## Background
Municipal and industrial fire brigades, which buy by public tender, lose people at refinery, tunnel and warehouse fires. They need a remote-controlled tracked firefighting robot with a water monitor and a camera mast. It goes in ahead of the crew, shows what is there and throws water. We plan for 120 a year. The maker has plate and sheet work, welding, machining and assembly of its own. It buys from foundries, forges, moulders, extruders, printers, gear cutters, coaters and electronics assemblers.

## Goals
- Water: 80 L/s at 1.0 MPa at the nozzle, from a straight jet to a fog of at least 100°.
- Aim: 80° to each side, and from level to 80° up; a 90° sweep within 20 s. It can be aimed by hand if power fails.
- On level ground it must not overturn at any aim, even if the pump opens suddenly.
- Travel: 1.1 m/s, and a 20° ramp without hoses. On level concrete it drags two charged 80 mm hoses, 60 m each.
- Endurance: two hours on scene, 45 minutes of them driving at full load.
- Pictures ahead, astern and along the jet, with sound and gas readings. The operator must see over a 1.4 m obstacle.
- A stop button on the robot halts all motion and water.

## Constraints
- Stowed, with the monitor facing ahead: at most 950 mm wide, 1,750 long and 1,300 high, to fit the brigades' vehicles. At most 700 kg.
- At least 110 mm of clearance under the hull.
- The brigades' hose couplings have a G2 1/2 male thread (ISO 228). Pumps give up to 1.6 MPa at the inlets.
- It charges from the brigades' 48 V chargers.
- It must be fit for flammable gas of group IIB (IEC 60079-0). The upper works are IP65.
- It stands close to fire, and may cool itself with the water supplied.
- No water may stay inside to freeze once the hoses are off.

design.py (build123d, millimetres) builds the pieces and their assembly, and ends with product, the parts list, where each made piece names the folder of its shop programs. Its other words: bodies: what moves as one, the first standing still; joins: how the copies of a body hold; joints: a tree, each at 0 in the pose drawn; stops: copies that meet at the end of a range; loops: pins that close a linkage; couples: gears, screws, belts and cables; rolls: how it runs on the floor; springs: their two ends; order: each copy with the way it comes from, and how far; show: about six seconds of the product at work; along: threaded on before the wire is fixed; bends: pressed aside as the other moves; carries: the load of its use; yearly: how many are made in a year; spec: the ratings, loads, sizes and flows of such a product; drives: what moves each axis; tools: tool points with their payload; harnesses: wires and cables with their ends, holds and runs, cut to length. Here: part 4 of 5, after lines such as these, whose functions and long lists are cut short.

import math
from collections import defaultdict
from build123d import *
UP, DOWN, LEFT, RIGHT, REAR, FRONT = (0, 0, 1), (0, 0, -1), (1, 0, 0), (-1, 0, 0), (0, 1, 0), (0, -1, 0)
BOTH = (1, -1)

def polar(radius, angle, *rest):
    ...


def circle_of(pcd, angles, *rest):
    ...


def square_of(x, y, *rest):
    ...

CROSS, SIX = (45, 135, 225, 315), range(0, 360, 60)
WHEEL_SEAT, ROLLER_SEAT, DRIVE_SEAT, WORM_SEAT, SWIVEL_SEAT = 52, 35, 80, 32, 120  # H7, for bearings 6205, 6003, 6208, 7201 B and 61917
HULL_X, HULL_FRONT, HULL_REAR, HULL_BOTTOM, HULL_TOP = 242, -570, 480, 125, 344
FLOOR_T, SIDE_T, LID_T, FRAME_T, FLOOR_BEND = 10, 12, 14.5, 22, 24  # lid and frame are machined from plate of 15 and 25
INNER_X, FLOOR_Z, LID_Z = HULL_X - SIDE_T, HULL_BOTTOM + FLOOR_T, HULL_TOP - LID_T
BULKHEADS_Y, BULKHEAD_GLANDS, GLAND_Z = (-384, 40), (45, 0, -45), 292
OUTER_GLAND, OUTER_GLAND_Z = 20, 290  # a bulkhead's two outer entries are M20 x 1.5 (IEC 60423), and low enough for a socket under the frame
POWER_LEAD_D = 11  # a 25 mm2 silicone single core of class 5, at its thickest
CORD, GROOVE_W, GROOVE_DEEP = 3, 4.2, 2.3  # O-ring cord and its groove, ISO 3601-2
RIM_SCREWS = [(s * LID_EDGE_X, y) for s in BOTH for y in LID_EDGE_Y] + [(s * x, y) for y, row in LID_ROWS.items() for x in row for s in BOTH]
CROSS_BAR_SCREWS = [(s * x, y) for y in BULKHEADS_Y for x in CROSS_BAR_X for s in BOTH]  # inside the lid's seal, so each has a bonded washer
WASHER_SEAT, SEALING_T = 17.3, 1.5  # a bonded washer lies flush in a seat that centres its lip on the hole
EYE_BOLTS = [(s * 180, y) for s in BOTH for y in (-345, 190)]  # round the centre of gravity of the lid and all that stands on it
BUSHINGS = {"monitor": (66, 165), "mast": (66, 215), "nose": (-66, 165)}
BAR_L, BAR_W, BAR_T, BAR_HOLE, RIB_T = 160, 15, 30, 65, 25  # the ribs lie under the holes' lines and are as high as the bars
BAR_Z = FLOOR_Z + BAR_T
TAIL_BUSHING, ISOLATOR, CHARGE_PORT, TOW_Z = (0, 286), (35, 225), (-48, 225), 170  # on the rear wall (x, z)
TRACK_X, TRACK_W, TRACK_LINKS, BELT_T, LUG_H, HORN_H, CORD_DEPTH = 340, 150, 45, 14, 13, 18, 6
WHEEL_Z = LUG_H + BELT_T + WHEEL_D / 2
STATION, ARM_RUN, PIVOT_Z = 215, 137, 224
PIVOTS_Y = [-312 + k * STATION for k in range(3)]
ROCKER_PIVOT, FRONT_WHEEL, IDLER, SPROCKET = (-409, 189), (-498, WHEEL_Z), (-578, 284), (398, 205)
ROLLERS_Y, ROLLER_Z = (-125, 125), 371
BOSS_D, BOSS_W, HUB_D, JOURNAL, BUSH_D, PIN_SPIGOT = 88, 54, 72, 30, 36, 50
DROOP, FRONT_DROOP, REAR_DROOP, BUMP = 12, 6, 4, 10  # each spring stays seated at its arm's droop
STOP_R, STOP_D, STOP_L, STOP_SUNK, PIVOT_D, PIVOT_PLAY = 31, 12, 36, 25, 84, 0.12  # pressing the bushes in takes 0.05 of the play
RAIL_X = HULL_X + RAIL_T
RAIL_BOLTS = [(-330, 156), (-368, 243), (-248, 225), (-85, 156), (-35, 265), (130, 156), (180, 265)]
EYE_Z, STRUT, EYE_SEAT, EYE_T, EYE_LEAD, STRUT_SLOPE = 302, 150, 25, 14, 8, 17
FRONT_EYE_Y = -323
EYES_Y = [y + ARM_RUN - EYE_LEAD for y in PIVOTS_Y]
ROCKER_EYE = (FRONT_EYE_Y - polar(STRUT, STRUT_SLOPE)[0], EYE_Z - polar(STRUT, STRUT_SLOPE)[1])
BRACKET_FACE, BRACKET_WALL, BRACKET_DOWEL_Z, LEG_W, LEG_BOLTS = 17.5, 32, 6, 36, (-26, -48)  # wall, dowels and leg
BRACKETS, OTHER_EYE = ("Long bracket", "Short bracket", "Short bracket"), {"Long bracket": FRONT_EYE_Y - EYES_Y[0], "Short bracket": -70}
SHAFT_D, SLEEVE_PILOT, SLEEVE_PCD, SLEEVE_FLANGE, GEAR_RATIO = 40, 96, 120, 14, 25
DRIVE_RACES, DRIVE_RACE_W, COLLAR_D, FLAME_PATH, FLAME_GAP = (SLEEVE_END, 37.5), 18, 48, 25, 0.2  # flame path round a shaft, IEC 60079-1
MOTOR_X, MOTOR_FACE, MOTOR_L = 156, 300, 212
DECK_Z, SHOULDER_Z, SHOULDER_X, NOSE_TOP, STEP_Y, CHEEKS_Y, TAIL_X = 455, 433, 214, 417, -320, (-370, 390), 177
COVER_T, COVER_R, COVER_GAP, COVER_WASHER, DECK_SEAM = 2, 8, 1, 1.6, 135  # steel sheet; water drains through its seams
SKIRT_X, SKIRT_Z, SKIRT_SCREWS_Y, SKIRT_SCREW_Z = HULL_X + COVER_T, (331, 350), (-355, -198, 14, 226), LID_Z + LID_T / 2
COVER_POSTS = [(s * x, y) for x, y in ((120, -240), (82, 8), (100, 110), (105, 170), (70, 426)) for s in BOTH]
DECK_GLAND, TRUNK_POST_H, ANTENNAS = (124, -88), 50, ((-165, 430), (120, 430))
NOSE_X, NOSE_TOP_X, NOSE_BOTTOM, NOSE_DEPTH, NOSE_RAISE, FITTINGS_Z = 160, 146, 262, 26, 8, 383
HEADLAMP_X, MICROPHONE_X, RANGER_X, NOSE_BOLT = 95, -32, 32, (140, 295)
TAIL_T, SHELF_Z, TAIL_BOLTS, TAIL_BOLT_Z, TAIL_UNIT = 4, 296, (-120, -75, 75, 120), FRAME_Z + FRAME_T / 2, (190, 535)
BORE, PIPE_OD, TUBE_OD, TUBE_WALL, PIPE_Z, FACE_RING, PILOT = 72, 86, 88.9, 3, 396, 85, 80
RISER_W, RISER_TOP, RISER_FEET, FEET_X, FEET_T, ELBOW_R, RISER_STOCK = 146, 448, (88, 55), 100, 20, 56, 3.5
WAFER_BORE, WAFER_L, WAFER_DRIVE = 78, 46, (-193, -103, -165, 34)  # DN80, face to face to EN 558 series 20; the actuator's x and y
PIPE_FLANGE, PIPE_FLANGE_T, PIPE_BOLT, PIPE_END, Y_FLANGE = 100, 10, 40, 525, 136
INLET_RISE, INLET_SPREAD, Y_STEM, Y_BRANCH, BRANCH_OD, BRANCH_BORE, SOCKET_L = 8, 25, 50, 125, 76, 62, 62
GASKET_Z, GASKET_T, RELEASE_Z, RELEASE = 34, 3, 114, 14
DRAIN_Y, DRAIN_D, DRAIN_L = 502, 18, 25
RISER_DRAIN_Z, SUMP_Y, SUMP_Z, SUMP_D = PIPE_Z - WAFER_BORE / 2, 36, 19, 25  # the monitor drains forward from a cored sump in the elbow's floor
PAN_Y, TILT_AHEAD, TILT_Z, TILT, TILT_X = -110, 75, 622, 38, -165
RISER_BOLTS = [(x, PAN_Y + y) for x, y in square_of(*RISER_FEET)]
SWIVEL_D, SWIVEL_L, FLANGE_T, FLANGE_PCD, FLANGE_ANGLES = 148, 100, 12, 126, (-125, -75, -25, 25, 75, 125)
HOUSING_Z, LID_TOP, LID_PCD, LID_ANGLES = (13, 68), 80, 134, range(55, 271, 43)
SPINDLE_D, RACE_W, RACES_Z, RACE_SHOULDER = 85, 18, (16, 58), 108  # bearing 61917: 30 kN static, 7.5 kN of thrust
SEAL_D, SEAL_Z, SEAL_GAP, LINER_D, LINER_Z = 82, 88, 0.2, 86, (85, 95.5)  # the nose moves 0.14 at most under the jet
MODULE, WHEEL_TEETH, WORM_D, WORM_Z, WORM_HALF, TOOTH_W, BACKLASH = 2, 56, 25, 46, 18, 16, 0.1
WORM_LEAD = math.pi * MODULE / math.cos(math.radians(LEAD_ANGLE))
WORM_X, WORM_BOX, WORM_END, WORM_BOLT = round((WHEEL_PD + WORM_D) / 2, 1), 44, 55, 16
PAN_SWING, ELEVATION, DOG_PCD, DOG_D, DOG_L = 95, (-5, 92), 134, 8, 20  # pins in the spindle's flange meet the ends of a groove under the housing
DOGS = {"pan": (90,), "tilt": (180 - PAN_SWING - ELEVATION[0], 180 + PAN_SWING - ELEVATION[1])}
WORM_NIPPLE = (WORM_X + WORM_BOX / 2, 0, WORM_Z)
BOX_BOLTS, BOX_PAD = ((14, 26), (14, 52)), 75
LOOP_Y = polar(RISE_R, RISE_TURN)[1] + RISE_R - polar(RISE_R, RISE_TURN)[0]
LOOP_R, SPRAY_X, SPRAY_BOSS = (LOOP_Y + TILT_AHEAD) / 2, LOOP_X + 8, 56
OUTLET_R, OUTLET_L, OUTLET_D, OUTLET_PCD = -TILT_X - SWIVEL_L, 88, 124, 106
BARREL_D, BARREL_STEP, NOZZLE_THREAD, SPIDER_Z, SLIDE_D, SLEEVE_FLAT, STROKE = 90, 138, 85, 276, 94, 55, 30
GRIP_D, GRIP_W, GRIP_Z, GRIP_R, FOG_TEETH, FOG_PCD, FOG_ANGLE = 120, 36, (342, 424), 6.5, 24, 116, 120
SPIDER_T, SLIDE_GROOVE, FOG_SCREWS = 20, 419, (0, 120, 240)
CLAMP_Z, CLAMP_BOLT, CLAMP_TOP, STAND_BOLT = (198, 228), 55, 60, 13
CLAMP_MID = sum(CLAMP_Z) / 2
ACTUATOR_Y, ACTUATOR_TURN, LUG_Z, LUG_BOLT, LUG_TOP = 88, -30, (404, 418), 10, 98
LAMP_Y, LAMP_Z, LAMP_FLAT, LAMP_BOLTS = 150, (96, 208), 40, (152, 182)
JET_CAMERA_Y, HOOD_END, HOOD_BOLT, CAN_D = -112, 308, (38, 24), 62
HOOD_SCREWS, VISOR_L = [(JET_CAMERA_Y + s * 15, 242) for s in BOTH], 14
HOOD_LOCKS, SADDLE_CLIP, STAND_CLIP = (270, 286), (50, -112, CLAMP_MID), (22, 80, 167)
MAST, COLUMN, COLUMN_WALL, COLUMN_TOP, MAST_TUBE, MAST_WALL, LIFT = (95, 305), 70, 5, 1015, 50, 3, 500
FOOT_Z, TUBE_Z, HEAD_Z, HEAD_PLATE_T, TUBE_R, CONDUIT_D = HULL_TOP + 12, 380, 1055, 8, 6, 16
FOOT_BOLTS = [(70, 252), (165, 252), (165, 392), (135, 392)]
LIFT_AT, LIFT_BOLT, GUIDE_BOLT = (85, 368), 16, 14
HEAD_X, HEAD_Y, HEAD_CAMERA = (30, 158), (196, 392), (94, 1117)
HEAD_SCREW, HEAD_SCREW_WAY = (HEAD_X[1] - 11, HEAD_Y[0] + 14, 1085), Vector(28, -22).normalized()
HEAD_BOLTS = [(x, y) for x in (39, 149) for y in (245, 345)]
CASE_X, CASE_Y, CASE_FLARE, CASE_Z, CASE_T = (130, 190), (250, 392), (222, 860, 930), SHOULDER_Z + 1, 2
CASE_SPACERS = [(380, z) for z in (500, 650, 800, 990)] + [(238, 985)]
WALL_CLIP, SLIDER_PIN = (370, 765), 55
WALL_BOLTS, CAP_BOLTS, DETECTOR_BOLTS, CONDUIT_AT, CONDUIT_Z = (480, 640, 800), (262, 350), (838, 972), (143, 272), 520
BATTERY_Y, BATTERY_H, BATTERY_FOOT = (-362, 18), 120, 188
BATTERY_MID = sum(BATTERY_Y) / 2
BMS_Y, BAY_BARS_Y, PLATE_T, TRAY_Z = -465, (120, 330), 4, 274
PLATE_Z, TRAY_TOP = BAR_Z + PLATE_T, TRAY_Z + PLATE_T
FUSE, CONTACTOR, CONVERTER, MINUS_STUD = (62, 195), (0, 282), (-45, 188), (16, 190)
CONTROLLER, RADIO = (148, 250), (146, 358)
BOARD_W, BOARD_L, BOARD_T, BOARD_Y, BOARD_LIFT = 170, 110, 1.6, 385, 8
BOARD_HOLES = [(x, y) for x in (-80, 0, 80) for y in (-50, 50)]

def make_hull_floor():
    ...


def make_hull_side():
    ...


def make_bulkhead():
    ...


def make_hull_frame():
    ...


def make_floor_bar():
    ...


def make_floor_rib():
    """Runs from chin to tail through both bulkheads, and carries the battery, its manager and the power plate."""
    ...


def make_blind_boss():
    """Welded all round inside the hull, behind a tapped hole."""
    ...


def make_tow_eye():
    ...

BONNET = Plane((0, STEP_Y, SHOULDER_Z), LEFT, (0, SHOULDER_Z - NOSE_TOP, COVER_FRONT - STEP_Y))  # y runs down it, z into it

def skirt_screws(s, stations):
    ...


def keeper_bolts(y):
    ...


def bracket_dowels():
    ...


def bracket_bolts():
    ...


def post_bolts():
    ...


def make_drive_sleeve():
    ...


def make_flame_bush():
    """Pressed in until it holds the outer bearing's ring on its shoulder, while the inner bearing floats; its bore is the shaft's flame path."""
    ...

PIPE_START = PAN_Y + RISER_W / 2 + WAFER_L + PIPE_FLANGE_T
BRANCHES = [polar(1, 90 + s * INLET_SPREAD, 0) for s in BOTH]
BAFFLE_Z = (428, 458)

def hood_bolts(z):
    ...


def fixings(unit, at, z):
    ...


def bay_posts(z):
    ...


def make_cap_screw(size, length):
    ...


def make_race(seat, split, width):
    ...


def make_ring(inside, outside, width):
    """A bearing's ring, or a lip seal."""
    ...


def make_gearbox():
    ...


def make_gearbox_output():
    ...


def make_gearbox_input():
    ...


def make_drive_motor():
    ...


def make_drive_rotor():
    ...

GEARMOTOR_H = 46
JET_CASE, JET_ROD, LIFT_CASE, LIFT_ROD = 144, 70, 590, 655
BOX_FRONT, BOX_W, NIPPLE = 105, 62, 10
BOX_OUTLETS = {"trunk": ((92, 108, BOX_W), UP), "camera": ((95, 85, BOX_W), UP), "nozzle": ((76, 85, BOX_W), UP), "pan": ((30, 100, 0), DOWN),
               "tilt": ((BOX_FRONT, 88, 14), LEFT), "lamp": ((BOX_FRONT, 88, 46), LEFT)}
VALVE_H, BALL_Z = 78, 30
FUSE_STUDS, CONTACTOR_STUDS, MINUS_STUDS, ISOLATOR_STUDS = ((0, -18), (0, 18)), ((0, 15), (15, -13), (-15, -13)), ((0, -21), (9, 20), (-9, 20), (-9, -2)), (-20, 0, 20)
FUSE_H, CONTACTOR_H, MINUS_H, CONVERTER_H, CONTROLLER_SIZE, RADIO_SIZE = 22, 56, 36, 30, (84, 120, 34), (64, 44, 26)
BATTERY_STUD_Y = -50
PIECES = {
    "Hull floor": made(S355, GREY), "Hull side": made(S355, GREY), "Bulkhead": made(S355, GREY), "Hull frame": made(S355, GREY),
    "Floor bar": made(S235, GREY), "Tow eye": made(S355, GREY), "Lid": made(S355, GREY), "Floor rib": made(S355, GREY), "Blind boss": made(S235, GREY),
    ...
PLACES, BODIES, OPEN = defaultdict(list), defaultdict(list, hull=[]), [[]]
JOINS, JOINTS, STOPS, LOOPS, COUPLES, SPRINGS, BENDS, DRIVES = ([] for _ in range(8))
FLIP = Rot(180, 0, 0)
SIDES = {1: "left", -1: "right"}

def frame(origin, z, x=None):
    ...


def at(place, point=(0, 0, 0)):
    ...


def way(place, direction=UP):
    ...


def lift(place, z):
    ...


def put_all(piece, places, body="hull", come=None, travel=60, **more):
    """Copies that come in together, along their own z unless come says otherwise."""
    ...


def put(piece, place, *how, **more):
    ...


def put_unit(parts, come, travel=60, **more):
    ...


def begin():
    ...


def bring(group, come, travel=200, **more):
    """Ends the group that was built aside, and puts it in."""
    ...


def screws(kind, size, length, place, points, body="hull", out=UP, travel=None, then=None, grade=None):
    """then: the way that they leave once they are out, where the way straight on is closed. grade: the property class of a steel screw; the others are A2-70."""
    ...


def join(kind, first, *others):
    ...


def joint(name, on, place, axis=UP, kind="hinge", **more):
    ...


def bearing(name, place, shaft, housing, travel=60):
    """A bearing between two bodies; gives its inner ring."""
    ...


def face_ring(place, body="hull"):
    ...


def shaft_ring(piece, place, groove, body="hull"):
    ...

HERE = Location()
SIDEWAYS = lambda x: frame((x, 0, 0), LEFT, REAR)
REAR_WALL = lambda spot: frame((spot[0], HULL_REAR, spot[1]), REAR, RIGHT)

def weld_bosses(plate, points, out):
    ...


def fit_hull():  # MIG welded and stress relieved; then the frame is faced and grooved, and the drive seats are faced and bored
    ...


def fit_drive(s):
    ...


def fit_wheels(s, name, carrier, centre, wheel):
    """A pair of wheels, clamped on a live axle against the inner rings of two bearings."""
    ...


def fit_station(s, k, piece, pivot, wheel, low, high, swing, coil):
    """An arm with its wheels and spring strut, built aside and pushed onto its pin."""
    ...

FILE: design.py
def eye_screw(s, eye):
    return frame((s * (TRACK_X + 25 - EYE_T / 2 - 0.2), *eye), (s, 0, 0))


def fit_running_gear(s):
    out = (s, 0, 0)
    stations = [("Rocker", ROCKER_PIVOT, FRONT_WHEEL, ROCKER_EYE, (FRONT_EYE_Y, EYE_Z), (-BUMP, FRONT_DROOP), "Front spring")]
    arms = [("Swing arm", DROOP, "Spring")] * 2 + [("Rear arm", REAR_DROOP, "Rear spring")]
    stations += [(arm, (y, PIVOT_Z), (y + ARM_RUN, WHEEL_Z), (eye, EYE_Z - STRUT), (eye, EYE_Z), (-droop, BUMP), coil) for y, eye, (arm, droop, coil) in zip(PIVOTS_Y, EYES_Y, arms)]
    pivots = [frame((s * TRACK_X, *station[1]), out, REAR) for station in stations]
    upright = lambda y, z: frame((s * TRACK_X, y, z), out, (0, s, 0))
    begin()
    rail, pins = put("Rail", SIDEWAYS(HULL_X if s > 0 else -RAIL_X)), put_all("Pivot pin", pivots)
    join("weld", rail, *pins)
    stops = [put_all("Stop pin", [p * Pos(u * STOP_R, 0, -BOSS_W / 2 - 2 - STOP_SUNK) for p in pivots], travel=90) for u in BOTH]
    for k, (station, pin, stop, opposite) in enumerate(zip(stations, pins, *stops), 1):
        join("press", pin, stop, opposite)
        body, arm = fit_station(s, k, *station)
        STOPS.extend({"joint": body, "at": end, "between": [arm, stop]} for end in station[5])
    brackets = [put(piece, upright(eye if s > 0 else eye + OTHER_EYE[piece], EYE_Z), come=UP) for piece, eye in zip(BRACKETS, EYES_Y)]
    dowels = put_all("Bracket dowel", [frame((s * (RAIL_X + STOP_SUNK), *p), (-s, 0, 0)) for p in bracket_dowels()])
    for k, bracket in enumerate(brackets):
        join("press", bracket, *dowels[2 * k:2 * k + 2])
    put_all("Bracket washer", [frame((s * (RAIL_X + BRACKET_WALL), *p), out) for p in bracket_bolts()], travel=140)
    screws("Cap screw", 10, 45, HERE, [(s * (RAIL_X + BRACKET_WALL + 2), *p) for p in bracket_bolts()], out=out, travel=180, grade=10.9)
    for k, y in enumerate(ROLLERS_Y, 1):
        begin()
        put("Roller post", upright(y, ROLLER_Z))
        fit_wheels(s, f"roller {k}", "hull", (y, ROLLER_Z), "Return roller")
        bring(f"{SIDES[s]} roller {k}", UP, 100)
    screws("Countersunk screw", 8, 30, HERE, [(s * HULL_X, *p) for p in post_bolts()], out=(-s, 0, 0))
    put_all("Shoulder screw", [eye_screw(s, station[4]) for station in stations], travel=100)
    bring(f"{SIDES[s]} rail", None, path=[(0, -60, 0), (s * 220, 0, 0)])
    screws("Hex bolt", 10, 25, HERE, [(s * RAIL_X, *p) for p in RAIL_BOLTS], out=out, travel=200)
    put("Track", SIDEWAYS(s * TRACK_X), in_place="wound")  # endless: it is slipped on from the side with the sprocket, the idler run back and the outer wheels off


BOARD = Pos(0, BOARD_Y, TRAY_TOP + BOARD_LIFT)


def fit_unit(piece, pattern, spot, z):
    put(piece, Pos(*spot, z), travel=100)
    screws("Cap screw", 4, 8, HERE, fixings(pattern, spot, z + 4), travel=100)


def fit_electrics():
    """For service, nose, bonnet, middle deck, flanks (the right one with the monitor panned left) and pipe keeper come off, which bares every lid screw. The lid is hoisted by its four eyes
    with monitor, pipework, mast and tail deck, and at 200 mm its tails are unplugged; the tail plate stays on the hull with its wiring."""
    plus, signal, minus = BULKHEAD_GLANDS
    entries = ((plus, OUTER_GLAND_Z), (minus, OUTER_GLAND_Z), (signal, GLAND_Z))
    glands = [[frame((x, y + s * FLOOR_T / 2, z), (0, s, 0), LEFT) for x, z in entries] for y, s in zip(BULKHEADS_Y, (-1, 1))]
    forward, aft = ({"path": [(0, y, 0), (0, 0, 200)]} for y in (-80, 30))
    put_all("Power gland", glands[1][:2], **aft)
    put("Signal gland", glands[1][2], **aft)
    put("Signal gland", glands[0][2], **forward)
    put("Sense gland", glands[0][0], **forward)
    put("Blanking plug", glands[0][1], **forward)
    switch = put_unit([("Isolator", REAR_WALL(ISOLATOR)), ("Isolator handle", REAR_WALL(ISOLATOR), "isolator")], FRONT, path=[(0, -100, 0), (0, 0, 200)])
    joint("isolator", "hull", REAR_WALL(ISOLATOR), range=(0, 90), holds_by=switch)
    put("Charging socket", REAR_WALL(CHARGE_PORT))
    put("Bushing", REAR_WALL(TAIL_BUSHING))
    put("Battery", Pos(0, BATTERY_MID, BAR_Z), travel=220)
    put("Battery manager", Pos(0, BMS_Y, BAR_Z), path=[(0, -7, 0), (0, 0, 220)])  # lowered ahead of the sense gland, and slid back on the ribs
    feet = [(x, BATTERY_MID + y) for x, y in square_of(BATTERY_FOOT, BAR_HOLE)] + [(s * BAR_HOLE, BMS_Y) for s in BOTH]
    screws("Cap screw", 6, 14, HERE, [(*p, BAR_Z + 4) for p in feet], travel=220)
    begin()
    put("Power plate", Pos(0, 0, BAR_Z))
    for piece, spot in (("Fuse holder", FUSE), ("Contactor", CONTACTOR), ("Converter", CONVERTER), ("Minus stud", MINUS_STUD)):
        fit_unit(piece, piece, spot, PLATE_Z)
    bring("power plate", UP, 220)
    put_all("Tray post", [Pos(p) for p in bay_posts(PLATE_Z)], travel=220)
    begin()
    put("Tray", Pos(0, 0, TRAY_Z))
    for s, radio in zip(BOTH, ("Video radio", "Data radio")):
        fit_unit("Servo controller", "Servo controller", (s * CONTROLLER[0], CONTROLLER[1]), TRAY_TOP)
        fit_unit(radio, "Radio", (s * RADIO[0], RADIO[1]), TRAY_TOP)
    put_all("Board spacer", [BOARD * Pos(*p, -BOARD_LIFT) for p in BOARD_HOLES])
    bring("tray", UP, 100)
    screws("Button screw", 6, 12, HERE, bay_posts(TRAY_TOP), travel=100)
    put("Control board", BOARD)
    screws("Cap screw", 3, 6, BOARD, [(*p, BOARD_T) for p in BOARD_HOLES], travel=60)
    put("Lid seal", Pos(0, 0, LID_Z - GROOVE_DEEP / 2))
    begin()
    weld_bosses(put("Lid", Pos(0, 0, LID_Z)), [(*p, LID_Z) for p in RISER_BOLTS + EYE_BOLTS + COVER_POSTS + FOOT_BOLTS], DOWN)
    put_all("Bushing", [Pos(*p, HULL_TOP) for p in BUSHINGS.values()])
    put_all("Eye bolt", [Pos(*p, HULL_TOP) for p in EYE_BOLTS])
    put_all("Antenna post", [Pos(*p, HULL_TOP) for p in ANTENNAS])
    put_all("Antenna", [Pos(*p, HULL_TOP + 114) for p in ANTENNAS])
    bring("lid", UP, 150)
    screws("Countersunk screw", 10, 25, HERE, [(*p, HULL_TOP) for p in RIM_SCREWS], grade=10.9)
    put_all("Sealing washer", [Pos(*p, HULL_TOP - SEALING_T) for p in CROSS_BAR_SCREWS])
    screws("Cap screw", 10, 25, HERE, [(*p, HULL_TOP) for p in CROSS_BAR_SCREWS], grade=10.9)


PAN = Pos(0, PAN_Y, RISER_TOP) * Rot(0, 0, 180)
PAN_SPINDLE, TILT_SPINDLE = frame(at(PAN), UP, FRONT), frame((TILT_X, PAN_Y - TILT_AHEAD, TILT_Z), LEFT, FRONT)
CRADLE = TILT_SPINDLE * Rot(0, 0, -TILT)
NOZZLE = frame((0, PAN_Y - TILT_AHEAD, TILT_Z), way(CRADLE, LEFT), LEFT)
SLEEVE = NOZZLE * Rot(0, 0, ACTUATOR_TURN)

Y_PIECE = Pos(0, PIPE_END, PIPE_Z) * Rot(INLET_RISE, 0, 0) * Pos(0, PIPE_FLANGE_T, 0)
INLETS = [Y_PIECE * frame(Vector(0, Y_STEM, 0) + Vector(branch) * Y_BRANCH, branch, UP) for branch in BRANCHES]
NOSE = frame((0, HULL_FRONT, 0), FRONT, LEFT)
NOSE_FITTING = lambda x: NOSE * Pos(x, FITTINGS_Z, NOSE_DEPTH + NOSE_RAISE)
SPRAY = Pos(SPRAY_X, PAN_Y + LOOP_Y, TILT_Z + SPRAY_BOSS) * Rot(0, 0, 180)
DRAIN = frame((0, DRAIN_Y, PIPE_Z - TUBE_OD / 2 + TUBE_WALL - DRAIN_L), DOWN, LEFT)
WAFER = Pos(0, PAN_Y + (RISER_W + WAFER_L) / 2, PIPE_Z)
TRANSMITTER, RISER_DRAIN = (frame((0, PAN_Y - RISER_W / 2, z), FRONT, LEFT) for z in (PIPE_Z, RISER_DRAIN_Z))


def fit_spindle(name, place, body):
    """A spindle with its stop pins; it opens a group."""
    begin()
    join("press", put("Spindle", place, body), *put_all("Swivel stop", [place * Pos(p) for p in circle_of(DOG_PCD, DOGS[name], 0)], body))


def fit_pipework():
    begin()
    put("Riser block", Pos(0, PAN_Y, HULL_TOP))
    face_ring(PAN_SPINDLE)
    put("Pressure transmitter", TRANSMITTER)
    put("Drain valve", RISER_DRAIN)
    fit_spindle("pan", PAN_SPINDLE, "hull")
    bring("pan spindle", UP, 60)
    screws("Cap screw", 8, 30, PAN_SPINDLE, circle_of(FLANGE_PCD, FLANGE_ANGLES, -FEET_T), out=DOWN, travel=130)
    bring("riser", UP)
    screws("Cap screw", 10, 30, Pos(0, PAN_Y, HULL_TOP), square_of(*RISER_FEET, FEET_T), travel=220)
    start, end = frame((0, PIPE_START - PIPE_FLANGE_T, PIPE_Z), REAR, LEFT), Y_PIECE * frame((0, 0, 0), FRONT, LEFT)
    bolts = {s: [(s * PIPE_BOLT, v * PIPE_BOLT, PIPE_FLANGE_T) for v in BOTH] for s in BOTH}
    face_ring(lift(start, -WAFER_L))
    valve = put_unit([("Water valve", WAFER), ("Water valve disc", WAFER, "water valve")], None, path=[(0, 6, 0), (0, 0, 300)])
    joint("water valve", "hull", WAFER, LEFT, range=(0, 90))
    DRIVES.append({"joint": "water valve", "by": valve, "rated": 30, "peak": 30, "speed": 9})
    face_ring(start)
    put("Tail plate", Pos(0, HULL_REAR, 0), come=REAR, travel=80)
    screws("Cap screw", 8, 16, HERE, [(x, HULL_REAR + TAIL_T, TAIL_BOLT_Z) for x in TAIL_BOLTS], out=REAR)
    begin()  # TIG welded
    pipe = put("Feed pipe", Pos(0, PIPE_START, PIPE_Z))
    join("weld", pipe, put("Drain socket", DRAIN), put("Pipe flange", start, come=FRONT), put("Pipe flange", end, come=way(end, DOWN)))
    bring("feed pipe", None, path=[(0, 6, 0), (0, 0, 900)])
    for s in BOTH:
        screws("Cap screw", 8, 70, start, bolts[s], then=(s * 100, 0, 150))
    put("Drain valve", DRAIN, path=[(0, 0, -12), (0, 100, 0)])
    begin()
    y_piece = put("Y piece", Y_PIECE)
    join("weld", y_piece, *[put("Inlet socket", inlet) for inlet in INLETS])
    for k, inlet in enumerate(INLETS, 1):
        put("Inlet gasket", lift(inlet, GASKET_Z))
        put_unit([("Hose inlet", inlet), ("Release ring", lift(inlet, RELEASE_Z), f"release ring {k}")], way(inlet))
        joint(f"release ring {k}", "hull", lift(inlet, RELEASE_Z), kind="slide", range=(0, RELEASE), holds_by="hand")
    face_ring(end)
    bring("inlets", way(end, DOWN))
    for s, piece in zip(BOTH, ("Beacon", "Stop button")):
        screws("Hex bolt", 8, 25, end, bolts[s], then=(s * 100, 0, 0))
        fit_unit(piece, "Tail unit", (s * TAIL_UNIT[0], TAIL_UNIT[1]), SHELF_Z)
    put("Pipe keeper", Pos(0, HULL_REAR + TAIL_T, 0))
    screws("Button screw", 6, 12, HERE, keeper_bolts(HULL_REAR + 2 * TAIL_T), out=REAR)


def fit_column():
    begin()
    join("weld", put("Mast foot", Pos(0, 0, HULL_TOP)), put("Mast column", Pos(*MAST)))
    actuator = put_unit([("Mast actuator", Pos(*LIFT_AT, FOOT_Z)), ("Mast actuator rod", Pos(*LIFT_AT, HEAD_Z - LIFT_ROD), "mast")], REAR)
    screws("Countersunk screw", 8, 25, Pos(*LIFT_AT, HULL_TOP), [(s * LIFT_BOLT, 0, 0) for s in BOTH], out=DOWN)
    bring("column", UP, 800)
    screws("Cap screw", 8, 20, HERE, [(*p, FOOT_Z) for p in FOOT_BOLTS])
    joint("mast", "hull", Pos(*MAST, COLUMN_TOP), kind="slide", range=(0, LIFT))
    DRIVES.append({"joint": "mast", "by": actuator, "rated": 500, "peak": 700, "speed": 25, "brake": True})


def fit_deck_screws(posts):
    put_all("Cover washer", [Pos(*p, DECK_Z) for p in posts], travel=5)
    screws("Button screw", 6, 16, HERE, [(*p, DECK_Z + COVER_WASHER) for p in posts])


def fit_flanks():
    put_all("Cover post", [Pos(*p, HULL_TOP) for p in COVER_POSTS])
    put("Tail deck", HERE, travel=800)
    fit_deck_screws(COVER_POSTS[6:])
    for s in BOTH:
        put(f"{SIDES[s].title()} flank", HERE, path=[(s * 16, 0, 0), (0, 0, 120), (s * 300, 0, 0)])
        screws("Button screw", 5, 8, HERE, skirt_screws(s, SKIRT_SCREWS_Y[1:]), out=(s, 0, 0))


def fit_cover():
    """Middle deck and bonnet part at the pan axis, and come off with monitor and mast in place."""
    begin()
    put("Middle deck", HERE)
    put("Trunk post", Pos(*DECK_GLAND, DECK_Z))
    put("Deck gland", Pos(*DECK_GLAND, DECK_Z + TRUNK_POST_H))
    put("Gland nut", Pos(*DECK_GLAND, DECK_Z - COVER_T) * FLIP)
    bring("middle deck", None, path=[(0, 0, 4), (0, 12, 0), (0, 0, 4), (0, 100, 0), (0, 0, 70), (500, 0, 0)])
    fit_deck_screws(COVER_POSTS[2:6])
    begin()  # TIG stitch welded
    join("weld", put("Bonnet", HERE), put("Bonnet panel", lift(BONNET.location, -COVER_T), come=UP), put("Front deck", HERE))
    bring("bonnet", FRONT, 600)
    fit_deck_screws(COVER_POSTS[:2])
    for s in BOTH:
        screws("Button screw", 5, 8, HERE, skirt_screws(s, SKIRT_SCREWS_Y[:1]), out=(s, 0, 0))
    begin()
    put("Nose panel", NOSE)
    lamps = [NOSE_FITTING(s * HEADLAMP_X) for s in BOTH]
    for bezel, lamp in zip(put_all("Headlamp bezel", lamps), put_all("Headlamp", lamps)):
        join("glue", bezel, lamp)  # cemented, as flameproof windows are
    put("Range sensor", NOSE_FITTING(RANGER_X))
    put("Microphone", NOSE_FITTING(MICROPHONE_X))
    bring("nose", FRONT)
    screws("Cap screw", 8, 20, NOSE, [(s * NOSE_BOLT[0], NOSE_BOLT[1], NOSE_DEPTH - 14) for s in BOTH], travel=60)


def fit_swivel(name, fixed, spindle, housing, turned, sense, swing):
    """All that goes on a spindle; turned is how far the wheel stands turned in the housing."""
    worm_body = f"{name} worm"
    axis = housing * frame((WORM_X, 0, WORM_Z), REAR, RIGHT)
    worm_place, motor_place = axis * Rot(0, 0, -WHEEL_TEETH * turned % 360), housing * frame((WORM_X, -WORM_END, WORM_Z), FRONT, LEFT)
    case = put("Swivel housing", housing, name, travel=100)
    bearing("Swivel", lift(spindle, RACES_Z[0]), fixed, name, 100)
    put("Wheel key", spindle * Pos(SPINDLE_D / 2 - 3.5, 0, WORM_Z), fixed, path=[way(spindle, (6, 0, 0)), way(spindle, (0, 0, 80))])
    wheel = put("Worm wheel", lift(spindle, WORM_Z), fixed, travel=80)
    bearing("Swivel", lift(spindle, RACES_Z[1]), fixed, name)
    put("Ring nut", lift(spindle, RACES_Z[1] + RACE_W), fixed)
    shaft_ring("Swivel ring", spindle, SEAL_Z, fixed)
    worm = put("Worm", worm_place, worm_body, travel=140, lead=WORM_LEAD, at=at(axis))
    for end in (axis, axis * FLIP):
        join("press", worm, bearing("Worm", lift(end, WORM_END - 13), worm_body, name))
    put("Worm shim", lift(axis, WORM_END - 3), name)
    put("Worm cap", lift(axis, WORM_END), name)
    put("Grease nipple", housing * frame(WORM_NIPPLE, LEFT), name)
    screws("Cap screw", 4, 14, axis, square_of(WORM_BOLT, WORM_BOLT, WORM_END + 6), name)
    motor = put_unit([("Gearmotor", motor_place, name), ("Gearmotor output", lift(worm_place * FLIP, WORM_END), worm_body)], way(motor_place))
    screws("Cap screw", 4, 55, motor_place, square_of(WORM_BOLT, WORM_BOLT, GEARMOTOR_H), name)
    joint(name, fixed, lift(housing, WORM_Z), (0, 0, sense), range=swing)
    pins = [copy for copy in BODIES[fixed] if copy.startswith("Swivel stop")]
    STOPS.extend({"joint": name, "at": limit, "between": [case, pin]} for limit, pin in zip(swing, (pins[0], pins[-1])))
    joint(worm_body, name, axis)
    COUPLES.append({"follows": worm_body, "drive": name, "ratio": sense * WHEEL_TEETH, "between": [worm, wheel]})
    DRIVES.append({"joint": name, "by": motor, "rated": 160, "peak": 205, "speed": 6.4, "brake": True})


def fit_camera(name, holder, place, body):
    begin()
    can = put("Camera can", place, body)
    join("glue", can, put("Camera", place, body, way(place, DOWN)))
    bring(name, way(place), 70)
    join("press", holder, can)


def fit_bend(piece, place, housing, body):
    """A bend, built aside with its seal liner."""
    begin()
    bend = put(piece, place, body)
    if body == "pan":
        join("weld", bend, put("Tilt flange", TILT_SPINDLE, body, path=[(1, 0, 0), (0, -200, 0)]))
    join("press", bend, put("Seal liner", housing, body, way(housing, DOWN)))
    bring(piece.lower(), way(housing), 100)


def fit_monitor():
    lid_screws = circle_of(LID_PCD, LID_ANGLES, LID_TOP)
    fit_swivel("pan", "hull", PAN_SPINDLE, PAN, 90, 1, (-PAN_SWING, PAN_SWING))
    fit_bend("Pan bend", Pos(0, PAN_Y, TILT_Z), PAN, "pan")
    screws("Cap screw", 6, 25, PAN, lid_screws, "pan")
    face_ring(TILT_SPINDLE, "pan")
    fit_spindle("tilt", TILT_SPINDLE, "pan")
    fit_swivel("tilt", "pan", TILT_SPINDLE, CRADLE, TILT, -1, [angle - TILT for angle in ELEVATION])  # on the lower pin the camera box clears bonnet and tracks at any pan
    fit_bend("Outlet bend", CRADLE, CRADLE, "tilt")
    screws("Cap screw", 6, 25, CRADLE, lid_screws, "tilt")
    put("Junction box", CRADLE, "tilt", way(CRADLE, REAR))
    screws("Cap screw", 5, 50, CRADLE, [(x, BOX_PAD + 42, z) for x, z in BOX_BOLTS], "tilt", REAR, 70)
    bring("tilt swivel", None, path=[(4, 0, 0), (0, -250, 80)])
    screws("Cap screw", 8, 22, TILT_SPINDLE, circle_of(FLANGE_PCD, FLANGE_ANGLES, -FLANGE_T), "pan", DOWN, 23)
    put("Pan guard", PAN, "pan", FRONT, 120)
    screws("Button screw", 5, 10, PAN, [(x, BOX_PAD + CASE_T, z) for x, z in BOX_BOLTS], "pan", REAR)
    valve = put_unit([("Spray valve", SPRAY, "pan"), ("Spray valve ball", lift(SPRAY, BALL_Z), "spray valve")], UP)
    joint("spray valve", "pan", lift(SPRAY, BALL_Z), LEFT, range=(0, 90), holds_by=valve)
    put("Spray body", lift(SPRAY, VALVE_H), "pan")
    put("Spray deflector", lift(SPRAY, VALVE_H + 116), "pan")


def fit_nozzle():
    ahead, up, down = way(NOZZLE), way(NOZZLE, REAR), way(NOZZLE, FRONT)
    face_ring(lift(NOZZLE, OUTLET_L), "tilt")
    barrel = put("Barrel", NOZZLE, "tilt")
    screws("Cap screw", 6, 60, NOZZLE, circle_of(OUTLET_PCD, SIX, BARREL_STEP), "tilt")
    shaft_ring("Flange ring", NOZZLE, 248, "tilt")
    begin()
    put("Nozzle body", NOZZLE, "tilt")
    shaft_ring("Sleeve ring", NOZZLE, SLIDE_GROOVE, "tilt")
    put("Spider", lift(NOZZLE, SPIDER_Z), "tilt", way(NOZZLE, DOWN))
    bring("nozzle body", ahead, 60)
    put("Baffle stem", NOZZLE, "tilt", travel=190)
    put("Baffle", NOZZLE, "tilt")
    put("Dome nut", lift(NOZZLE, BAFFLE_Z[1]), "tilt")
    sleeve = put("Pattern sleeve", SLEEVE, "sleeve", travel=170)
    put("Tooth ring", SLEEVE, "sleeve")
    screws("Cap screw", 3, 10, SLEEVE, circle_of(FOG_PCD, FOG_SCREWS, 467), "sleeve")
    join("glue", sleeve, put("Bumper", NOZZLE, "sleeve"))
    begin()
    saddle = put("Camera saddle", NOZZLE, "tilt")
    put("Signal gland", NOZZLE * Pos(0, JET_CAMERA_Y, CLAMP_Z[0]) * FLIP, "tilt")
    hood = put("Camera hood", NOZZLE, "tilt")
    screws("Cap screw", 5, 45, NOZZLE, hood_bolts(CLAMP_Z[0]), "tilt", DOWN)
    fit_camera("jet camera", hood, NOZZLE * Pos(0, JET_CAMERA_Y, HOOD_END), "tilt")
    for s in BOTH:
        screws("Button screw", 5, 20, NOZZLE, [(s * (20 + (CAN_D - 1) / 2), JET_CAMERA_Y, z) for z in HOOD_LOCKS], "tilt", (s, 0, 0))
        screws("Button screw", 5, 8, NOZZLE, [(s * 50, *p) for p in HOOD_SCREWS], "tilt", (s, 0, 0))
    put("Cable clip", NOZZLE * frame(SADDLE_CLIP, LEFT, REAR), "tilt")
    screws("Button screw", 5, 10, NOZZLE * Pos(2, 0, 0), [SADDLE_CLIP], "tilt", LEFT)
    bring("saddle", down, 60)
    join("clamp", barrel, saddle, put("Saddle strap", NOZZLE, "tilt", up))
    screws("Cap screw", 6, 25, NOZZLE, [(s * CLAMP_BOLT, 13, CLAMP_MID) for s in BOTH], "tilt", REAR, 60)
    lamp, pusher = NOZZLE * Pos(0, LAMP_Y, 0), SLEEVE * Pos(0, ACTUATOR_Y, 0)
    begin()
    join("glue", put("Lamp can", lamp, "tilt"), put("Lamp module", lift(lamp, LAMP_Z[1] - 6), "tilt", way(lamp, DOWN), 120))
    put("Lamp lid", lift(lamp, LAMP_Z[0]), "tilt", way(lamp, DOWN))
    put("Signal gland", lift(lamp, LAMP_Z[0] - 20) * FLIP, "tilt")
    put("Lamp stand", NOZZLE, "tilt", down)
    screws("Cap screw", 5, 45, NOZZLE, [(0, CLAMP_TOP + 11, z) for z in LAMP_BOLTS], "tilt", FRONT, 70)
    put("Small clip", NOZZLE * frame(STAND_CLIP, LEFT, DOWN), "tilt")
    screws("Button screw", 5, 10, NOZZLE * Pos(2, 0, 0), [STAND_CLIP], "tilt", LEFT)
    bring("lamp", up)
    screws("Cap screw", 5, 45, NOZZLE, [(s * STAND_BOLT, LAMP_Y - LAMP_FLAT - 13, CLAMP_MID) for s in BOTH], "tilt", REAR, 150)
    actuator = put_unit([("Nozzle actuator", lift(pusher, CLAMP_Z[1]), "tilt"), ("Nozzle actuator rod", lift(pusher, LUG_Z[0] - JET_ROD), "sleeve")], ahead, 20)
    put("Sleeve lug", SLEEVE, "sleeve", way(SLEEVE, REAR))
    screws("Cap screw", 5, 50, SLEEVE, [(s * LUG_BOLT, LUG_TOP, sum(LUG_Z) / 2) for s in BOTH], "sleeve", REAR)
    screws("Cap screw", 6, 25, pusher, [(0, 0, LUG_Z[1])], "sleeve")
    joint("sleeve", "tilt", lift(NOZZLE, 400), kind="slide", range=(-STROKE, 0))
    DRIVES.append({"joint": "sleeve", "by": actuator, "rated": 600, "peak": 900, "speed": 8, "brake": True})


DETECTOR = frame((CASE_X[0] + CASE_T, 352, sum(DETECTOR_BOLTS) / 2), LEFT, REAR)
HEAD_CAMERAS = [frame((HEAD_CAMERA[0], y, HEAD_CAMERA[1]), out, LEFT) for y, out in zip(HEAD_Y, (FRONT, REAR))]


def fit_mast():
    wall, skin = SIDEWAYS(CASE_X[0]), SIDEWAYS(CASE_X[1])
    begin()
    put("Housing wall", wall)
    put_all("Housing spacer", [wall * Pos(*p, CASE_T) for p in CASE_SPACERS])
    put("Small clip", wall * Pos(*WALL_CLIP, CASE_T) * Rot(0, 0, 180))
    screws("Button screw", 5, 10, wall, [(*WALL_CLIP, CASE_T + 2)])
    put_all("Spacer nut", [wall * Pos(*p) * FLIP for p in (*CASE_SPACERS, WALL_CLIP)])
    put("Gas detector", DETECTOR)
    screws("Cap screw", 4, 10, DETECTOR, fixings("Gas detector", (0, 0), 4), travel=50)
    put_all("Detector nut", [DETECTOR * Pos(p) * FLIP for p in fixings("Gas detector", (0, 0), -CASE_T)])
    bring("housing wall", None, path=[(3, 0, 0), (0, 0, 700)])
    screws("Button screw", 5, 8, wall, [(MAST[1], z, CASE_T) for z in WALL_BOLTS])
    begin()
    plate = put("Head plate", Pos(0, 0, HEAD_Z), "mast")
    tube = put("Mast tube", Pos(*MAST), "mast", DOWN)
    join("weld", plate, tube, put("Mast conduit", Pos(*CONDUIT_AT), "mast", DOWN))
    put("Mast guide", Pos(*MAST, COLUMN_TOP), come=DOWN, travel=700)
    put("Mast slider", Pos(*MAST, TUBE_Z), "mast", DOWN)
    join("press", tube, put("Slider pin", frame((MAST[0], MAST[1] - SLIDER_PIN / 2, TUBE_Z + 12), REAR), "mast"))
    put("Conduit gland", Pos(*CONDUIT_AT, CONDUIT_Z) * FLIP, "mast")
    bring("mast", UP, 720)
    for s in BOTH:
        screws("Button screw", 5, 8, Pos(*MAST, COLUMN_TOP - 15), [(GUIDE_BOLT, s * COLUMN / 2, 0)], out=(0, s, 0))
    screws("Cap screw", 8, 20, HERE, [(*LIFT_AT, HEAD_Z + HEAD_PLATE_T)], "mast")
    begin()
    head = put("Mast head", HERE, "mast")
    for name, place in zip(("front camera", "rear camera"), HEAD_CAMERAS):
        fit_camera(name, head, place, "mast")
    screws("Button screw", 5, 8, HERE, [HEAD_SCREW], "mast", HEAD_SCREW_WAY)
    bring("head", UP)
    for s, pair in zip(BOTH, (HEAD_BOLTS[2:], HEAD_BOLTS[:2])):
        screws("Cap screw", 5, 16, HERE, [(*p, HEAD_Z) for p in pair], "mast", DOWN, then=(s * 100, 0, 0))
    begin()
    put("Mast housing", skin)
    put("Housing cap", Pos(0, 0, COLUMN_TOP))
    screws("Button screw", 5, 8, skin, [(y, COLUMN_TOP - 7, 0) for y in CAP_BOLTS])
    bring("housing", LEFT, 80)
    screws("Button screw", 5, 10, skin, [(*p, 0) for p in CASE_SPACERS])


fit_hull()
for hand in BOTH:
    fit_drive(hand)
for hand in BOTH:
    fit_running_gear(hand)
fit_electrics()
fit_pipework()
fit_column()
fit_flanks()
fit_monitor()
fit_nozzle()
fit_mast()
fit_cover()


# 48 V, 100 A (140 on a ramp with hoses, 300 for seconds): battery, 150 A fuse, isolator, contactor, the two servo controllers; 30 A from the isolator's fused stud to converter and charging socket.
# 24 V, 12.5 A (11 with everything on): converter to the board (J1), and through relay K1 to the motor bridges. 12 V, 2 A: U8, for radios and battery manager; 3.3 V, 0.5 A: U9, for the logic.
# A second 12 V, 2 A (U10) feeds cameras, encoders and sensors. Each feed that leaves the hull has a resettable fuse of its own (F1 to F10), and the motor bridges limit their current.
# Monitor, mast and battery each have their own RS485 transceiver, which bears 60 V on its lines (U3, U12, U13). Video, sound and pressure lines come in through a fuse and a clamp (F11 to F15).
# Track motors, their brakes and encoders: the servo controllers ("phases", "feedback"), led over CAN (J2, J3), which stays inside the hull.
# Pan, tilt and sleeve motors: U4, U5, U6, through J8, the trunk and the junction box, with the encoders' RS485, the jet lamp and the jet camera.
# Mast actuator: U7, through J9, with the gas detector (RS485) and the head's cameras. Battery manager: RS485 (J5). Nose, pressure transmitter and water valve (switch Q6 behind K1, set point 0 to 10 V from U14): J10.
# The stop button (J11) breaks ENABLE, which feeds the coils of the contactor (J4) and of K1, frees the servo controllers, and is read by U1: all seven drives lose their power, and the water valve's spring shuts it.
# Recoil interlock: the water valve is shut until U1 opens it. Under 30 degrees of elevation it opens only as far as leaves a safe jet from 16 bar at the inlets (0.55 MPa when level),
# so a pump that opens suddenly finds it throttled; the tilt goes lower only once the pressure has fallen. The transmitter and the inclinometer U11 trim the opening.
# A loop current under 3.6 or over 21 mA, a silent encoder, a rising nose or the watchdog's reset takes the valve's power away.

PLUGS = {"J1": "GND +24V", "J2": "CAN_H CAN_L ENABLE GND", "J3": "CAN_H CAN_L ENABLE GND", "J4": "ENABLE COIL", "J5": "CELLS_A CELLS_B +12V GND", "J6": "+12V GND TX RX",
         "J7": "+12V GND RADIO_JET RADIO_FRONT RADIO_REAR RADIO_SOUND", "J8": "PAN_A PAN_B TILT_A TILT_B JET_A JET_B FEED_AIM GND AIM_A AIM_B LAMPS_JET FEED_JET VIDEO_JET GND",
         "J9": "LIFT_A LIFT_B FEED_MAST GND GAS_A GAS_B VIDEO_FRONT VIDEO_REAR", "J10": "LAMPS_NOSE GND FEED_NOSE RANGE SOUND LOOP PRESSURE VALVE VALVE_SET GND",
         "J11": "STOP ENABLE LAMPS_TAIL BEACON"}
AMPS = {"PAN": 2.5, "TILT": 2.5, "JET": 0.9, "LIFT": 2.1, "LAMPS": 0.7, "+12V": 0.7, "FEED": 0.5, "GND": 1, "STOP": 0.2, "ENABLE": 0.2, "COIL": 0.2, "BEACON": 0.2, "BRAKE": 0.6, "VALVE": 0.7}
COLOURS = "white brown green yellow grey pink blue red black violet grey-pink red-blue white-green brown-green".split()  # DIN 47100
TRUNK = "14x0.5 screened robot torsion cable"  # twisted pairs; the video and RS485 pairs have screens of their own
GLAND_SEAL_Z = 22  # from the seat of an M20 gland
THROUGH_GLAND = ["compound", GLAND_SEAL_Z, "seal"]
HARNESSES = []


def end(copy, point, out, by="lead", place=HERE, **more):
    return {"on": copy, "by": by, "at": at(place, point), "out": way(place, out), **more}


def plug(ref):
    return {"board": "Control board-1", "ref": ref}


def stud(copy, unit, spot, height, out):
    return end(copy, (unit[0] + spot[0], unit[1] + spot[1], PLATE_Z + height), out, "ring M6", row=UP, amps=150, mm2=25)


def tape(copy, point, along):
    return {"by": "glue", "on": copy, "at": point, "along": along}


def clipped(clip, k, d):
    place = PLACES[clip][k - 1]
    return {"by": f"{clip}-{k}", "at": at(place, (14, 0, d / 2 + 2.5)), "along": way(place, REAR)}


def potted(gland, k):
    """A bulkhead's M20 gland holds its cable straight, by the compound and by the seal."""
    place = PLACES[gland][k - 1]
    return {name: {"by": f"{gland}-{k}", "at": at(place, (0, 0, z)), "along": way(place)} for name, z in (("compound", 0), ("seal", GLAND_SEAL_Z))}


def run_of(route, cover):
    return {"via": ["a", *route, "b"], "cover": cover} if cover else ["a", *route, "b"]


def cable(name, after, kind, d, nets, first, route, second, cover=None, **holds):
    """One cable between two units; its route has free lengths, points and holds."""
    cores = [[net, str(k), str(k), colour, AMPS.get(net.split("_")[0], 0.02)] for k, (net, colour) in enumerate(zip(nets.split(), COLOURS), 1)]
    HARNESSES.append({"name": name, "after": after, "ends": {"a": first, "b": second}, "holds": holds, "runs": [run_of(route, cover)],
                      "cables": [{"kind": kind, "d": d, "from": "a", "to": "b", "cores": cores}]})


def wires(name, after, size, nets, first, route, second, amps=None, colours=COLOURS, cover=None):
    HARNESSES.append({"name": name, "after": after, "ends": {"a": first, "b": second}, "runs": [run_of(route, cover)],
                      "wires": [[net, f"a.{k}", f"b.{k}", f"{size} {colour}", amps or AMPS.get(net, 0.02)] for k, (net, colour) in enumerate(zip(nets.split(), colours), 1)]})


def wire_power():
    def single(name, after, mm2, amps, net, first, route, second):
        wires(name, after, f"{mm2} mm2 silicone", net, first, route, second, amps, ["black" if net == "0V" else "red"])

    def battery_lead(name, net, colour, x, k, route, second):
        """No lug passes the gland: the lead is threaded, its battery lug is crimped on, and then the gland is potted."""
        pole = end("Battery-1", (x, BATTERY_STUD_Y, BAR_Z + BATTERY_H), REAR, "ring M8", row=UP, fitted_in_place=True)
        HARNESSES.append({"name": name, "after": "@power plate", "ends": {"a": pole, "b": second}, "holds": potted("Power gland", k),
                          "runs": [["a", 86, (x, 3, OUTER_GLAND_Z + 8), *THROUGH_GLAND, *route, "b"]],  # it arches over the battery's edge
                          "cables": [{"kind": f"25 mm2 {colour} silicone single core", "d": POWER_LEAD_D, "from": "a", "to": "b", "cores": [[net, "1", "1", colour, 100]]}]})

    plus, _, minus = BULKHEAD_GLANDS
    switch = [end("Isolator-1", (x, 22, -38), DOWN, "ring M6", REAR_WALL(ISOLATOR), row=UP, amps=150, mm2=25) for x in ISOLATOR_STUDS]
    converter = lambda x, y: end("Converter-1", (CONVERTER[0] + x, CONVERTER[1] + y, PLATE_Z + CONVERTER_H), UP, "ferrule", row=LEFT, pitch=7)
    battery_lead("Battery plus", "BAT", "red", plus, 1, [160, (plus, 120, 245)], stud("Fuse holder-1", FUSE, FUSE_STUDS[0], FUSE_H, polar(1, 235, 0)))
    battery_lead("Battery minus", "0V", "black", minus, 2, [160, (-15, 115, 250)], stud("Minus stud-1", MINUS_STUD, MINUS_STUDS[0], MINUS_H, FRONT))
    single("Fuse to isolator", "@power plate", 25, 100, "FUSED", stud("Fuse holder-1", FUSE, FUSE_STUDS[1], FUSE_H, REAR), [235, (80, 325, 208)], switch[0])
    single("Isolator to contactor", "@power plate", 25, 100, "+48V", switch[1], [140], stud("Contactor-1", CONTACTOR, CONTACTOR_STUDS[0], CONTACTOR_H, REAR))
    single("Auxiliary plus", "@power plate", 6, 30, "AUX", switch[2], [255, (-40, 330, 252), (-66, 245, 252)], converter(-22, 36))
    single("Auxiliary minus", "@power plate", 6, 30, "0V", stud("Minus stud-1", MINUS_STUD, MINUS_STUDS[3], MINUS_H, RIGHT), [95, (-50, 185, 232)], converter(-22, 0))
    wires("Charging", "@power plate", "6 mm2 silicone", "AUX 0V", end("Charging socket-1", (0, 0, -22), DOWN, place=REAR_WALL(CHARGE_PORT), row=LEFT, pitch=7), [260, (-42, 330, 228), (-44, 255, 235)],
          converter(2, 36), 30, ["red", "black"])
    wires("Board supply", "Control board-1", "AWG16", PLUGS["J1"], converter(6, -30), [220, (-36, 215, 285)], plug("J1"), 11, ["black", "red"], "twisted")
    wires("Contactor coil", "Control board-1", "AWG22", PLUGS["J4"], end("Contactor-1", (CONTACTOR[0] - 18, CONTACTOR[1] + 10, PLATE_Z + CONTACTOR_H), UP, row=LEFT), [110], plug("J4") | {"out": FRONT}, cover="twisted")
    for k, s in enumerate(BOTH, 1):
        side, controller, box, (x, y) = SIDES[s].title(), f"Servo controller-{k}", MOTOR_FACE - MOTOR_L + 40, CONTROLLER
        inboard = lambda along, z, by, **more: end(controller, (s * (x - CONTROLLER_SIZE[0] / 2), y + along, TRAY_TOP + z), (-s, 0, 0), by, **more)
        link = lambda u, length, **more: (end(f"Drive motor-{k}", (s * u, box, 293), REAR, **more), [length], end(controller, (s * u, y - CONTROLLER_SIZE[1] / 2, 293), FRONT, "ferrule", **more))
        single(f"{side} plus", "@tray", 16, 50, "DRIVE", stud("Contactor-1", CONTACTOR, CONTACTOR_STUDS[k], CONTACTOR_H, (s, 0, 0)), [120, (s * 80, 269, 250)], inboard(19, 10, "ferrule"))
        single(f"{side} minus", "@tray", 16, 50, "0V", stud("Minus stud-1", MINUS_STUD, MINUS_STUDS[k], MINUS_H, (s, 0, 0)), [145 - 10 * s, (s * 70, 205, 245)], inboard(-40, 10, "ferrule"))
        wires(f"{side} phases", "@tray", "10 mm2 silicone", f"U{k} V{k} W{k}", *link(172, 59, row=LEFT, pitch=9), 50, ["brown", "black", "grey"])
        cable(f"{side} feedback", "@tray", "8x0.25 screened cable", 6.8, f"BRAKE_A{k} BRAKE_B{k} 5V{k} COM{k} DATA_P{k} DATA_N{k} CLOCK_P{k} CLOCK_N{k}", *link(130, 57, row=LEFT))
        wires(f"{side} control", "Control board-1", "AWG24", PLUGS["J2"], inboard(50, 20, "ferrule", row=REAR), [95, (s * 78, 325, 318)], plug(f"J{k + 1}"), cover="twisted")


def through_lid(name, out, shift=0):
    x, y = BUSHINGS[name]
    return end(f"Bushing-{list(BUSHINGS).index(name) + 2}", (x, y + shift, HULL_TOP + (12 if out == UP else -14)), out)

def wire_hull():
    board, (sense, link, _), (front, rear) = "Control board-1", BULKHEAD_GLANDS, BULKHEADS_Y
    manager = lambda x: end("Battery manager-1", (x, BMS_Y, BAR_Z + 50), UP)
    cable("Cell sense", "Battery manager-1", "16x0.14 cable", 6.4, "", end("Battery-1", (sense, BATTERY_Y[0] + 30, GLAND_Z), FRONT, "ferrule"),
          [53, *THROUGH_GLAND, 115], manager(sense), **potted("Sense gland", 1))
    cable("Battery link", board, "4x0.25 screened cable", 5.3, PLUGS["J5"], manager(link), [375, (link, front - 35, GLAND_Z), (link, front + 10, GLAND_Z), "top", 510, (link, rear - 10, GLAND_Z), (link, rear + 35, GLAND_Z)],
          plug("J5") | {"fitted_in_place": True}, top=tape("Battery-1", (link, BATTERY_MID, BAR_Z + BATTERY_H + 3), REAR))
    for k, (s, radio, ref, post) in enumerate(zip(BOTH, ("Video radio", "Data radio"), ("J7", "J6"), ANTENNAS[::-1])):
        wires(radio, board, "AWG24", PLUGS[ref], end(f"{radio}-1", (s * (RADIO[0] - RADIO_SIZE[0] / 2), RADIO[1] + 12, TRAY_TOP + 20), (-s, 0, 0), row=REAR), [80, (s * 88, 390, 320)], plug(ref), cover="twisted")
        socket = end(f"{radio}-1", (s * RADIO[0] + 22, RADIO[1] + RADIO_SIZE[1] / 2 + 6, TRAY_TOP + 12), REAR, "SMA", fitted_in_place=True)
        cable(f"{radio} aerial", board, "coax RG316", 2.5, "", socket, [420, (s * 165, 440, 288), (s * 185, 425, 300), (s * 160, 392, 312), (s * 125, 402, 312), (*post, LID_Z - 4), (*post, HULL_TOP + 40)], end(f"Antenna-{2 - k}", (*post, HULL_TOP + 104), DOWN))
    cable("Monitor tail", board, TRUNK, 10.1, PLUGS["J8"], through_lid("monitor", DOWN), [350, (55, 150, 255), (5, 140, 240), (-20, 205, 255), (5, 260, 285)], plug("J8"))
    cable("Mast tail", board, "8x0.5 cable", 7.6, PLUGS["J9"], through_lid("mast", DOWN), [320, (76, 195, 270), (78, 155, 240), (74, 205, 225), (60, 255, 272)], plug("J9"))
    cable("Nose tail", board, "10x0.25 cable", 6.8, PLUGS["J10"], through_lid("nose", DOWN), [340, (-80, 155, 255), (-83, 190, 212), (-82, 245, 225), (-70, 265, 278)], plug("J10"))
    wires("Rear tail", board, "AWG22", PLUGS["J11"], end("Bushing-1", (0, 4, -14), DOWN, place=REAR_WALL(TAIL_BUSHING), row=LEFT), [75, (-16, 447, 291), (-20, 430, 298), (-9, 420, 308)], plug("J11"))
    for s, unit, nets in zip(BOTH, ("Beacon", "Stop button"), ("LAMPS_TAIL BEACON", "STOP ENABLE")):
        cable(unit, f"{unit}-1", "2x0.5 cable", 5, nets, end("Bushing-1", (-s * 5, 0, 12), UP, place=REAR_WALL(TAIL_BUSHING)), [120, "wall", 90],
              end(f"{unit}-1", (s * (TAIL_UNIT[0] - 26), TAIL_UNIT[1], SHELF_Z + 14), (-s, 0, 0), "ferrule"), wall=tape("Hull floor-1", (s * 100, HULL_REAR + 3, TAIL_BUSHING[1]), (s, 0, 0)))
    fitting = lambda copy, x: end(copy, (0, 0, -30), DOWN, place=NOSE_FITTING(x), row=LEFT)
    fittings = {"left": (fitting("Headlamp-1", HEADLAMP_X), (1, 2)), "right": (fitting("Headlamp-2", -HEADLAMP_X), (1, 2)),
                "range": (fitting("Range sensor-1", RANGER_X), (3, 6, 4)), "sound": (fitting("Microphone-1", MICROPHONE_X), (3, 6, 5))}
    inline = lambda out, mate: {"by": "M12 8", "at": (0, -440, HULL_TOP + 16), "out": out, "mates": mate}
    taps = {"nose": (inline(REAR, "Nose leads.a"), (1, 2, 3, 4, 5, 2)), "pressure": (end("Pressure transmitter-1", (0, 0, 60), UP, place=TRANSMITTER, row=LEFT), (6, 7)),
            "valve": (end("Water valve-1", (WAFER_DRIVE[1] - 16, WAFER_DRIVE[3], 0), REAR, place=WAFER, row=LEFT), (8, 9, 10))}
    loom = lambda source, nets, branches: {"ends": {"a": source} | {k: v[0] for k, v in branches.items()},
                                           "wires": [[nets[n - 1], f"a.{n}", f"{k}.{pin}", f"AWG24 silicone {COLOURS[n]}", AMPS.get(k.upper(), 0.2)] for k, v in branches.items() for pin, n in enumerate(v[1], 1)]}
    nets = PLUGS["J10"].split()
    HARNESSES.append({"name": "Nose", "after": "Cover post-1", **loom(through_lid("nose", UP), nets, taps),
                      "holds": {k: tape("Lid-1", (x, y, HULL_TOP + 4.5), FRONT) for k, x, y in (("rear", -206, 10), ("side", -206, -140), ("middle", -160, -250))},
                      "runs": [{"via": ["a", 270, (-130, 140, 375), "rear", 152, "side", 126, "middle", 245, "nose"], "cover": "braid"}, ["middle", 250, (-80, -320, 375), "pressure"],
                               ["a", 190, (-72, 110, 398), "valve"]]})
    HARNESSES.append({"name": "Nose leads", "after": "@nose", **loom(inline(FRONT, "Nose.nose"), [nets[n - 1] for n in taps["nose"][1]], fittings),
                      "runs": [["a", length, k] for k, length in zip(fittings, (190, 190, 160, 160))]})


def wire_monitor():
    outlet = lambda name: end("Junction box-1", Vector(BOX_OUTLETS[name][0]) + Vector(BOX_OUTLETS[name][1]) * NIPPLE, BOX_OUTLETS[name][1], "mould", CRADLE)  # the jackets are potted in barrier glands
    on_nozzle = lambda *points: [at(NOZZLE, p) for p in points]
    cable("Trunk", "@middle deck", TRUNK, 10.1, PLUGS["J8"], through_lid("monitor", UP), [400, (72, 100, 402), (112, 10, 385), (*DECK_GLAND, DECK_Z - 20), "deck", 520, (140, -180, 630), (90, -310, 560)],
          outlet("trunk") | {"by": "M23 16", "fitted_in_place": True}, "sleeve", deck={"by": "Deck gland-1", "at": (*DECK_GLAND, DECK_Z + TRUNK_POST_H + 10), "along": UP})  # in a silicone fire sleeve
    for k, (axis, route) in enumerate((("pan", [340, (-240, -230, 540), (-190, -170, 505)]), ("tilt", [160])), 1):
        cable(f"{axis.title()} motor", "@tilt swivel", "6x0.5 robot cable", 6.7, f"{axis.upper()}_A {axis.upper()}_B FEED_AIM GND AIM_A AIM_B", outlet(axis), route,
              end(f"Gearmotor-{k}", (64, 0, -NIPPLE), DOWN, place=PLACES["Gearmotor"][k - 1]), "sleeve")
    cable("Sleeve motor", "Nozzle actuator-1", "2x0.75 heavy rubber cable", 8.8, "JET_A JET_B", outlet("nozzle"), [240, at(NOZZLE, (0, -90, 100)), "clip", 360, at(NOZZLE, (150, -70, 350))],
          end("Nozzle actuator-1", (32, 0, JET_CASE - 14), LEFT, place=PLACES["Nozzle actuator"][0]), clip=clipped("Cable clip", 1, 9))
    cable("Jet camera", "@saddle", "3x0.25 screened cable", 5, "FEED_JET GND VIDEO_JET", outlet("camera"), [240, at(NOZZLE, (0, JET_CAMERA_Y, CLAMP_Z[0] - 30))],
          end("Camera-1", (0, JET_CAMERA_Y, HOOD_END - 46), DOWN, place=NOZZLE))
    cable("Jet lamp", "@lamp", "2x0.75 cable", 5.6, "LAMPS_JET GND", outlet("lamp"), [335, *on_nozzle((-30, -58, 168), (55, -25, 170)), "clip", 345, *on_nozzle((60, 130, 90), (35, LAMP_Y, 22), (0, LAMP_Y, LAMP_Z[0] - 45))],
          end("Lamp module-1", (0, LAMP_Y, LAMP_Z[1] - 46), DOWN, place=NOZZLE), clip=clipped("Small clip", 1, 6))


def wire_mast():
    detector = lambda u, w: end("Gas detector-1", (u, -60, w), FRONT, "ferrule", DETECTOR)
    camera = lambda k, u, v: end(f"Camera-{k + 2}", (u, v, -46), DOWN, place=HEAD_CAMERAS[k])
    cable("Mast motor", "@column", "2x0.5 cable", 5, "LIFT_A LIFT_B", through_lid("mast", UP, 5), [160, (110, 235, 390), "foot", 115, (165, 350, 380)],
          end("Mast actuator-1", (LIFT_AT[0] + 36, LIFT_AT[1], FOOT_Z + 35), LEFT), foot=tape("Mast foot-1", (150, 300, FOOT_Z + 3), REAR))
    cable("Mast riser", "@housing wall", "6x0.25 cable", 5.6, " ".join(PLUGS["J9"].split()[2:]), through_lid("mast", UP, -5), [645, (120, 215, 410), (174, 290, 405), (178, 325, 470), (176, 335, 650)], detector(-14, 38))
    cable("Mast loop", "@mast", "4x0.25 screened robot cable", 5.3, "FEED_MAST GND VIDEO_FRONT VIDEO_REAR", detector(4, 14), [78, "clip", 435, (140, 356, 650), (144, 356, 490), (145, 314, 450), "gland", 675, (*CONDUIT_AT, HEAD_Z + 15)], camera(0, -12, 0),
          clip=clipped("Small clip", 2, 6), gland={"by": "Conduit gland-1", "at": (*CONDUIT_AT, CONDUIT_Z - 8), "along": UP})
    cable("Rear camera", "@rear camera", "3x0.25 screened cable", 5, "FEED_MAST GND VIDEO_REAR", camera(0, 0, 18), [110], camera(1, 0, -18))


wire_power()
wire_hull()
wire_monitor()
wire_mast()


def copies(piece, shape):
    return [place * shape for place in PLACES[piece]]


if __name__ == "__main__":
    assembly = Compound(children=[
        *copies("Hull floor", make_hull_floor()),  # Hull floor
        *copies("Floor bar", make_floor_bar()),  # Floor bar
        *copies("Floor rib", make_floor_rib()),  # Floor rib
        *copies("Blind boss", make_blind_boss()),  # Blind boss
        *copies("Bulkhead", make_bulkhead()),  # Bulkhead
        *copies("Hull side", make_hull_side()),  # Hull side
        *copies("Tow eye", make_tow_eye()),  # Tow eye
        *copies("Hull frame", make_hull_frame()),  # Hull frame
        *copies("Gearbox", make_gearbox()),  # Gearbox
        *copies("Gearbox output", make_gearbox_output()),  # Gearbox output
        *copies("Gearbox input", make_gearbox_input()),  # Gearbox input
        *copies("Drive motor", make_drive_motor()),  # Drive motor
        *copies("Drive rotor", make_drive_rotor()),  # Drive rotor
        *copies("Cap screw M8x40", make_cap_screw(8, 40)),  # Cap screw M8x40
        *copies("Cap screw M10x40", make_cap_screw(10, 40)),  # Cap screw M10x40
        *copies("Drive sleeve", make_drive_sleeve()),  # Drive sleeve
        *copies("Flame bush", make_flame_bush()),  # Flame bush
        *copies("Shaft seal", make_ring(54.6, 72, 8)),  # Shaft seal
        *copies("Drive bearing inner", make_race(SHAFT_D, 64, DRIVE_RACE_W)),  # Drive bearing inner
        *copies("Drive bearing outer", make_race(DRIVE_SEAT, 64.1, DRIVE_RACE_W)),  # Drive bearing outer
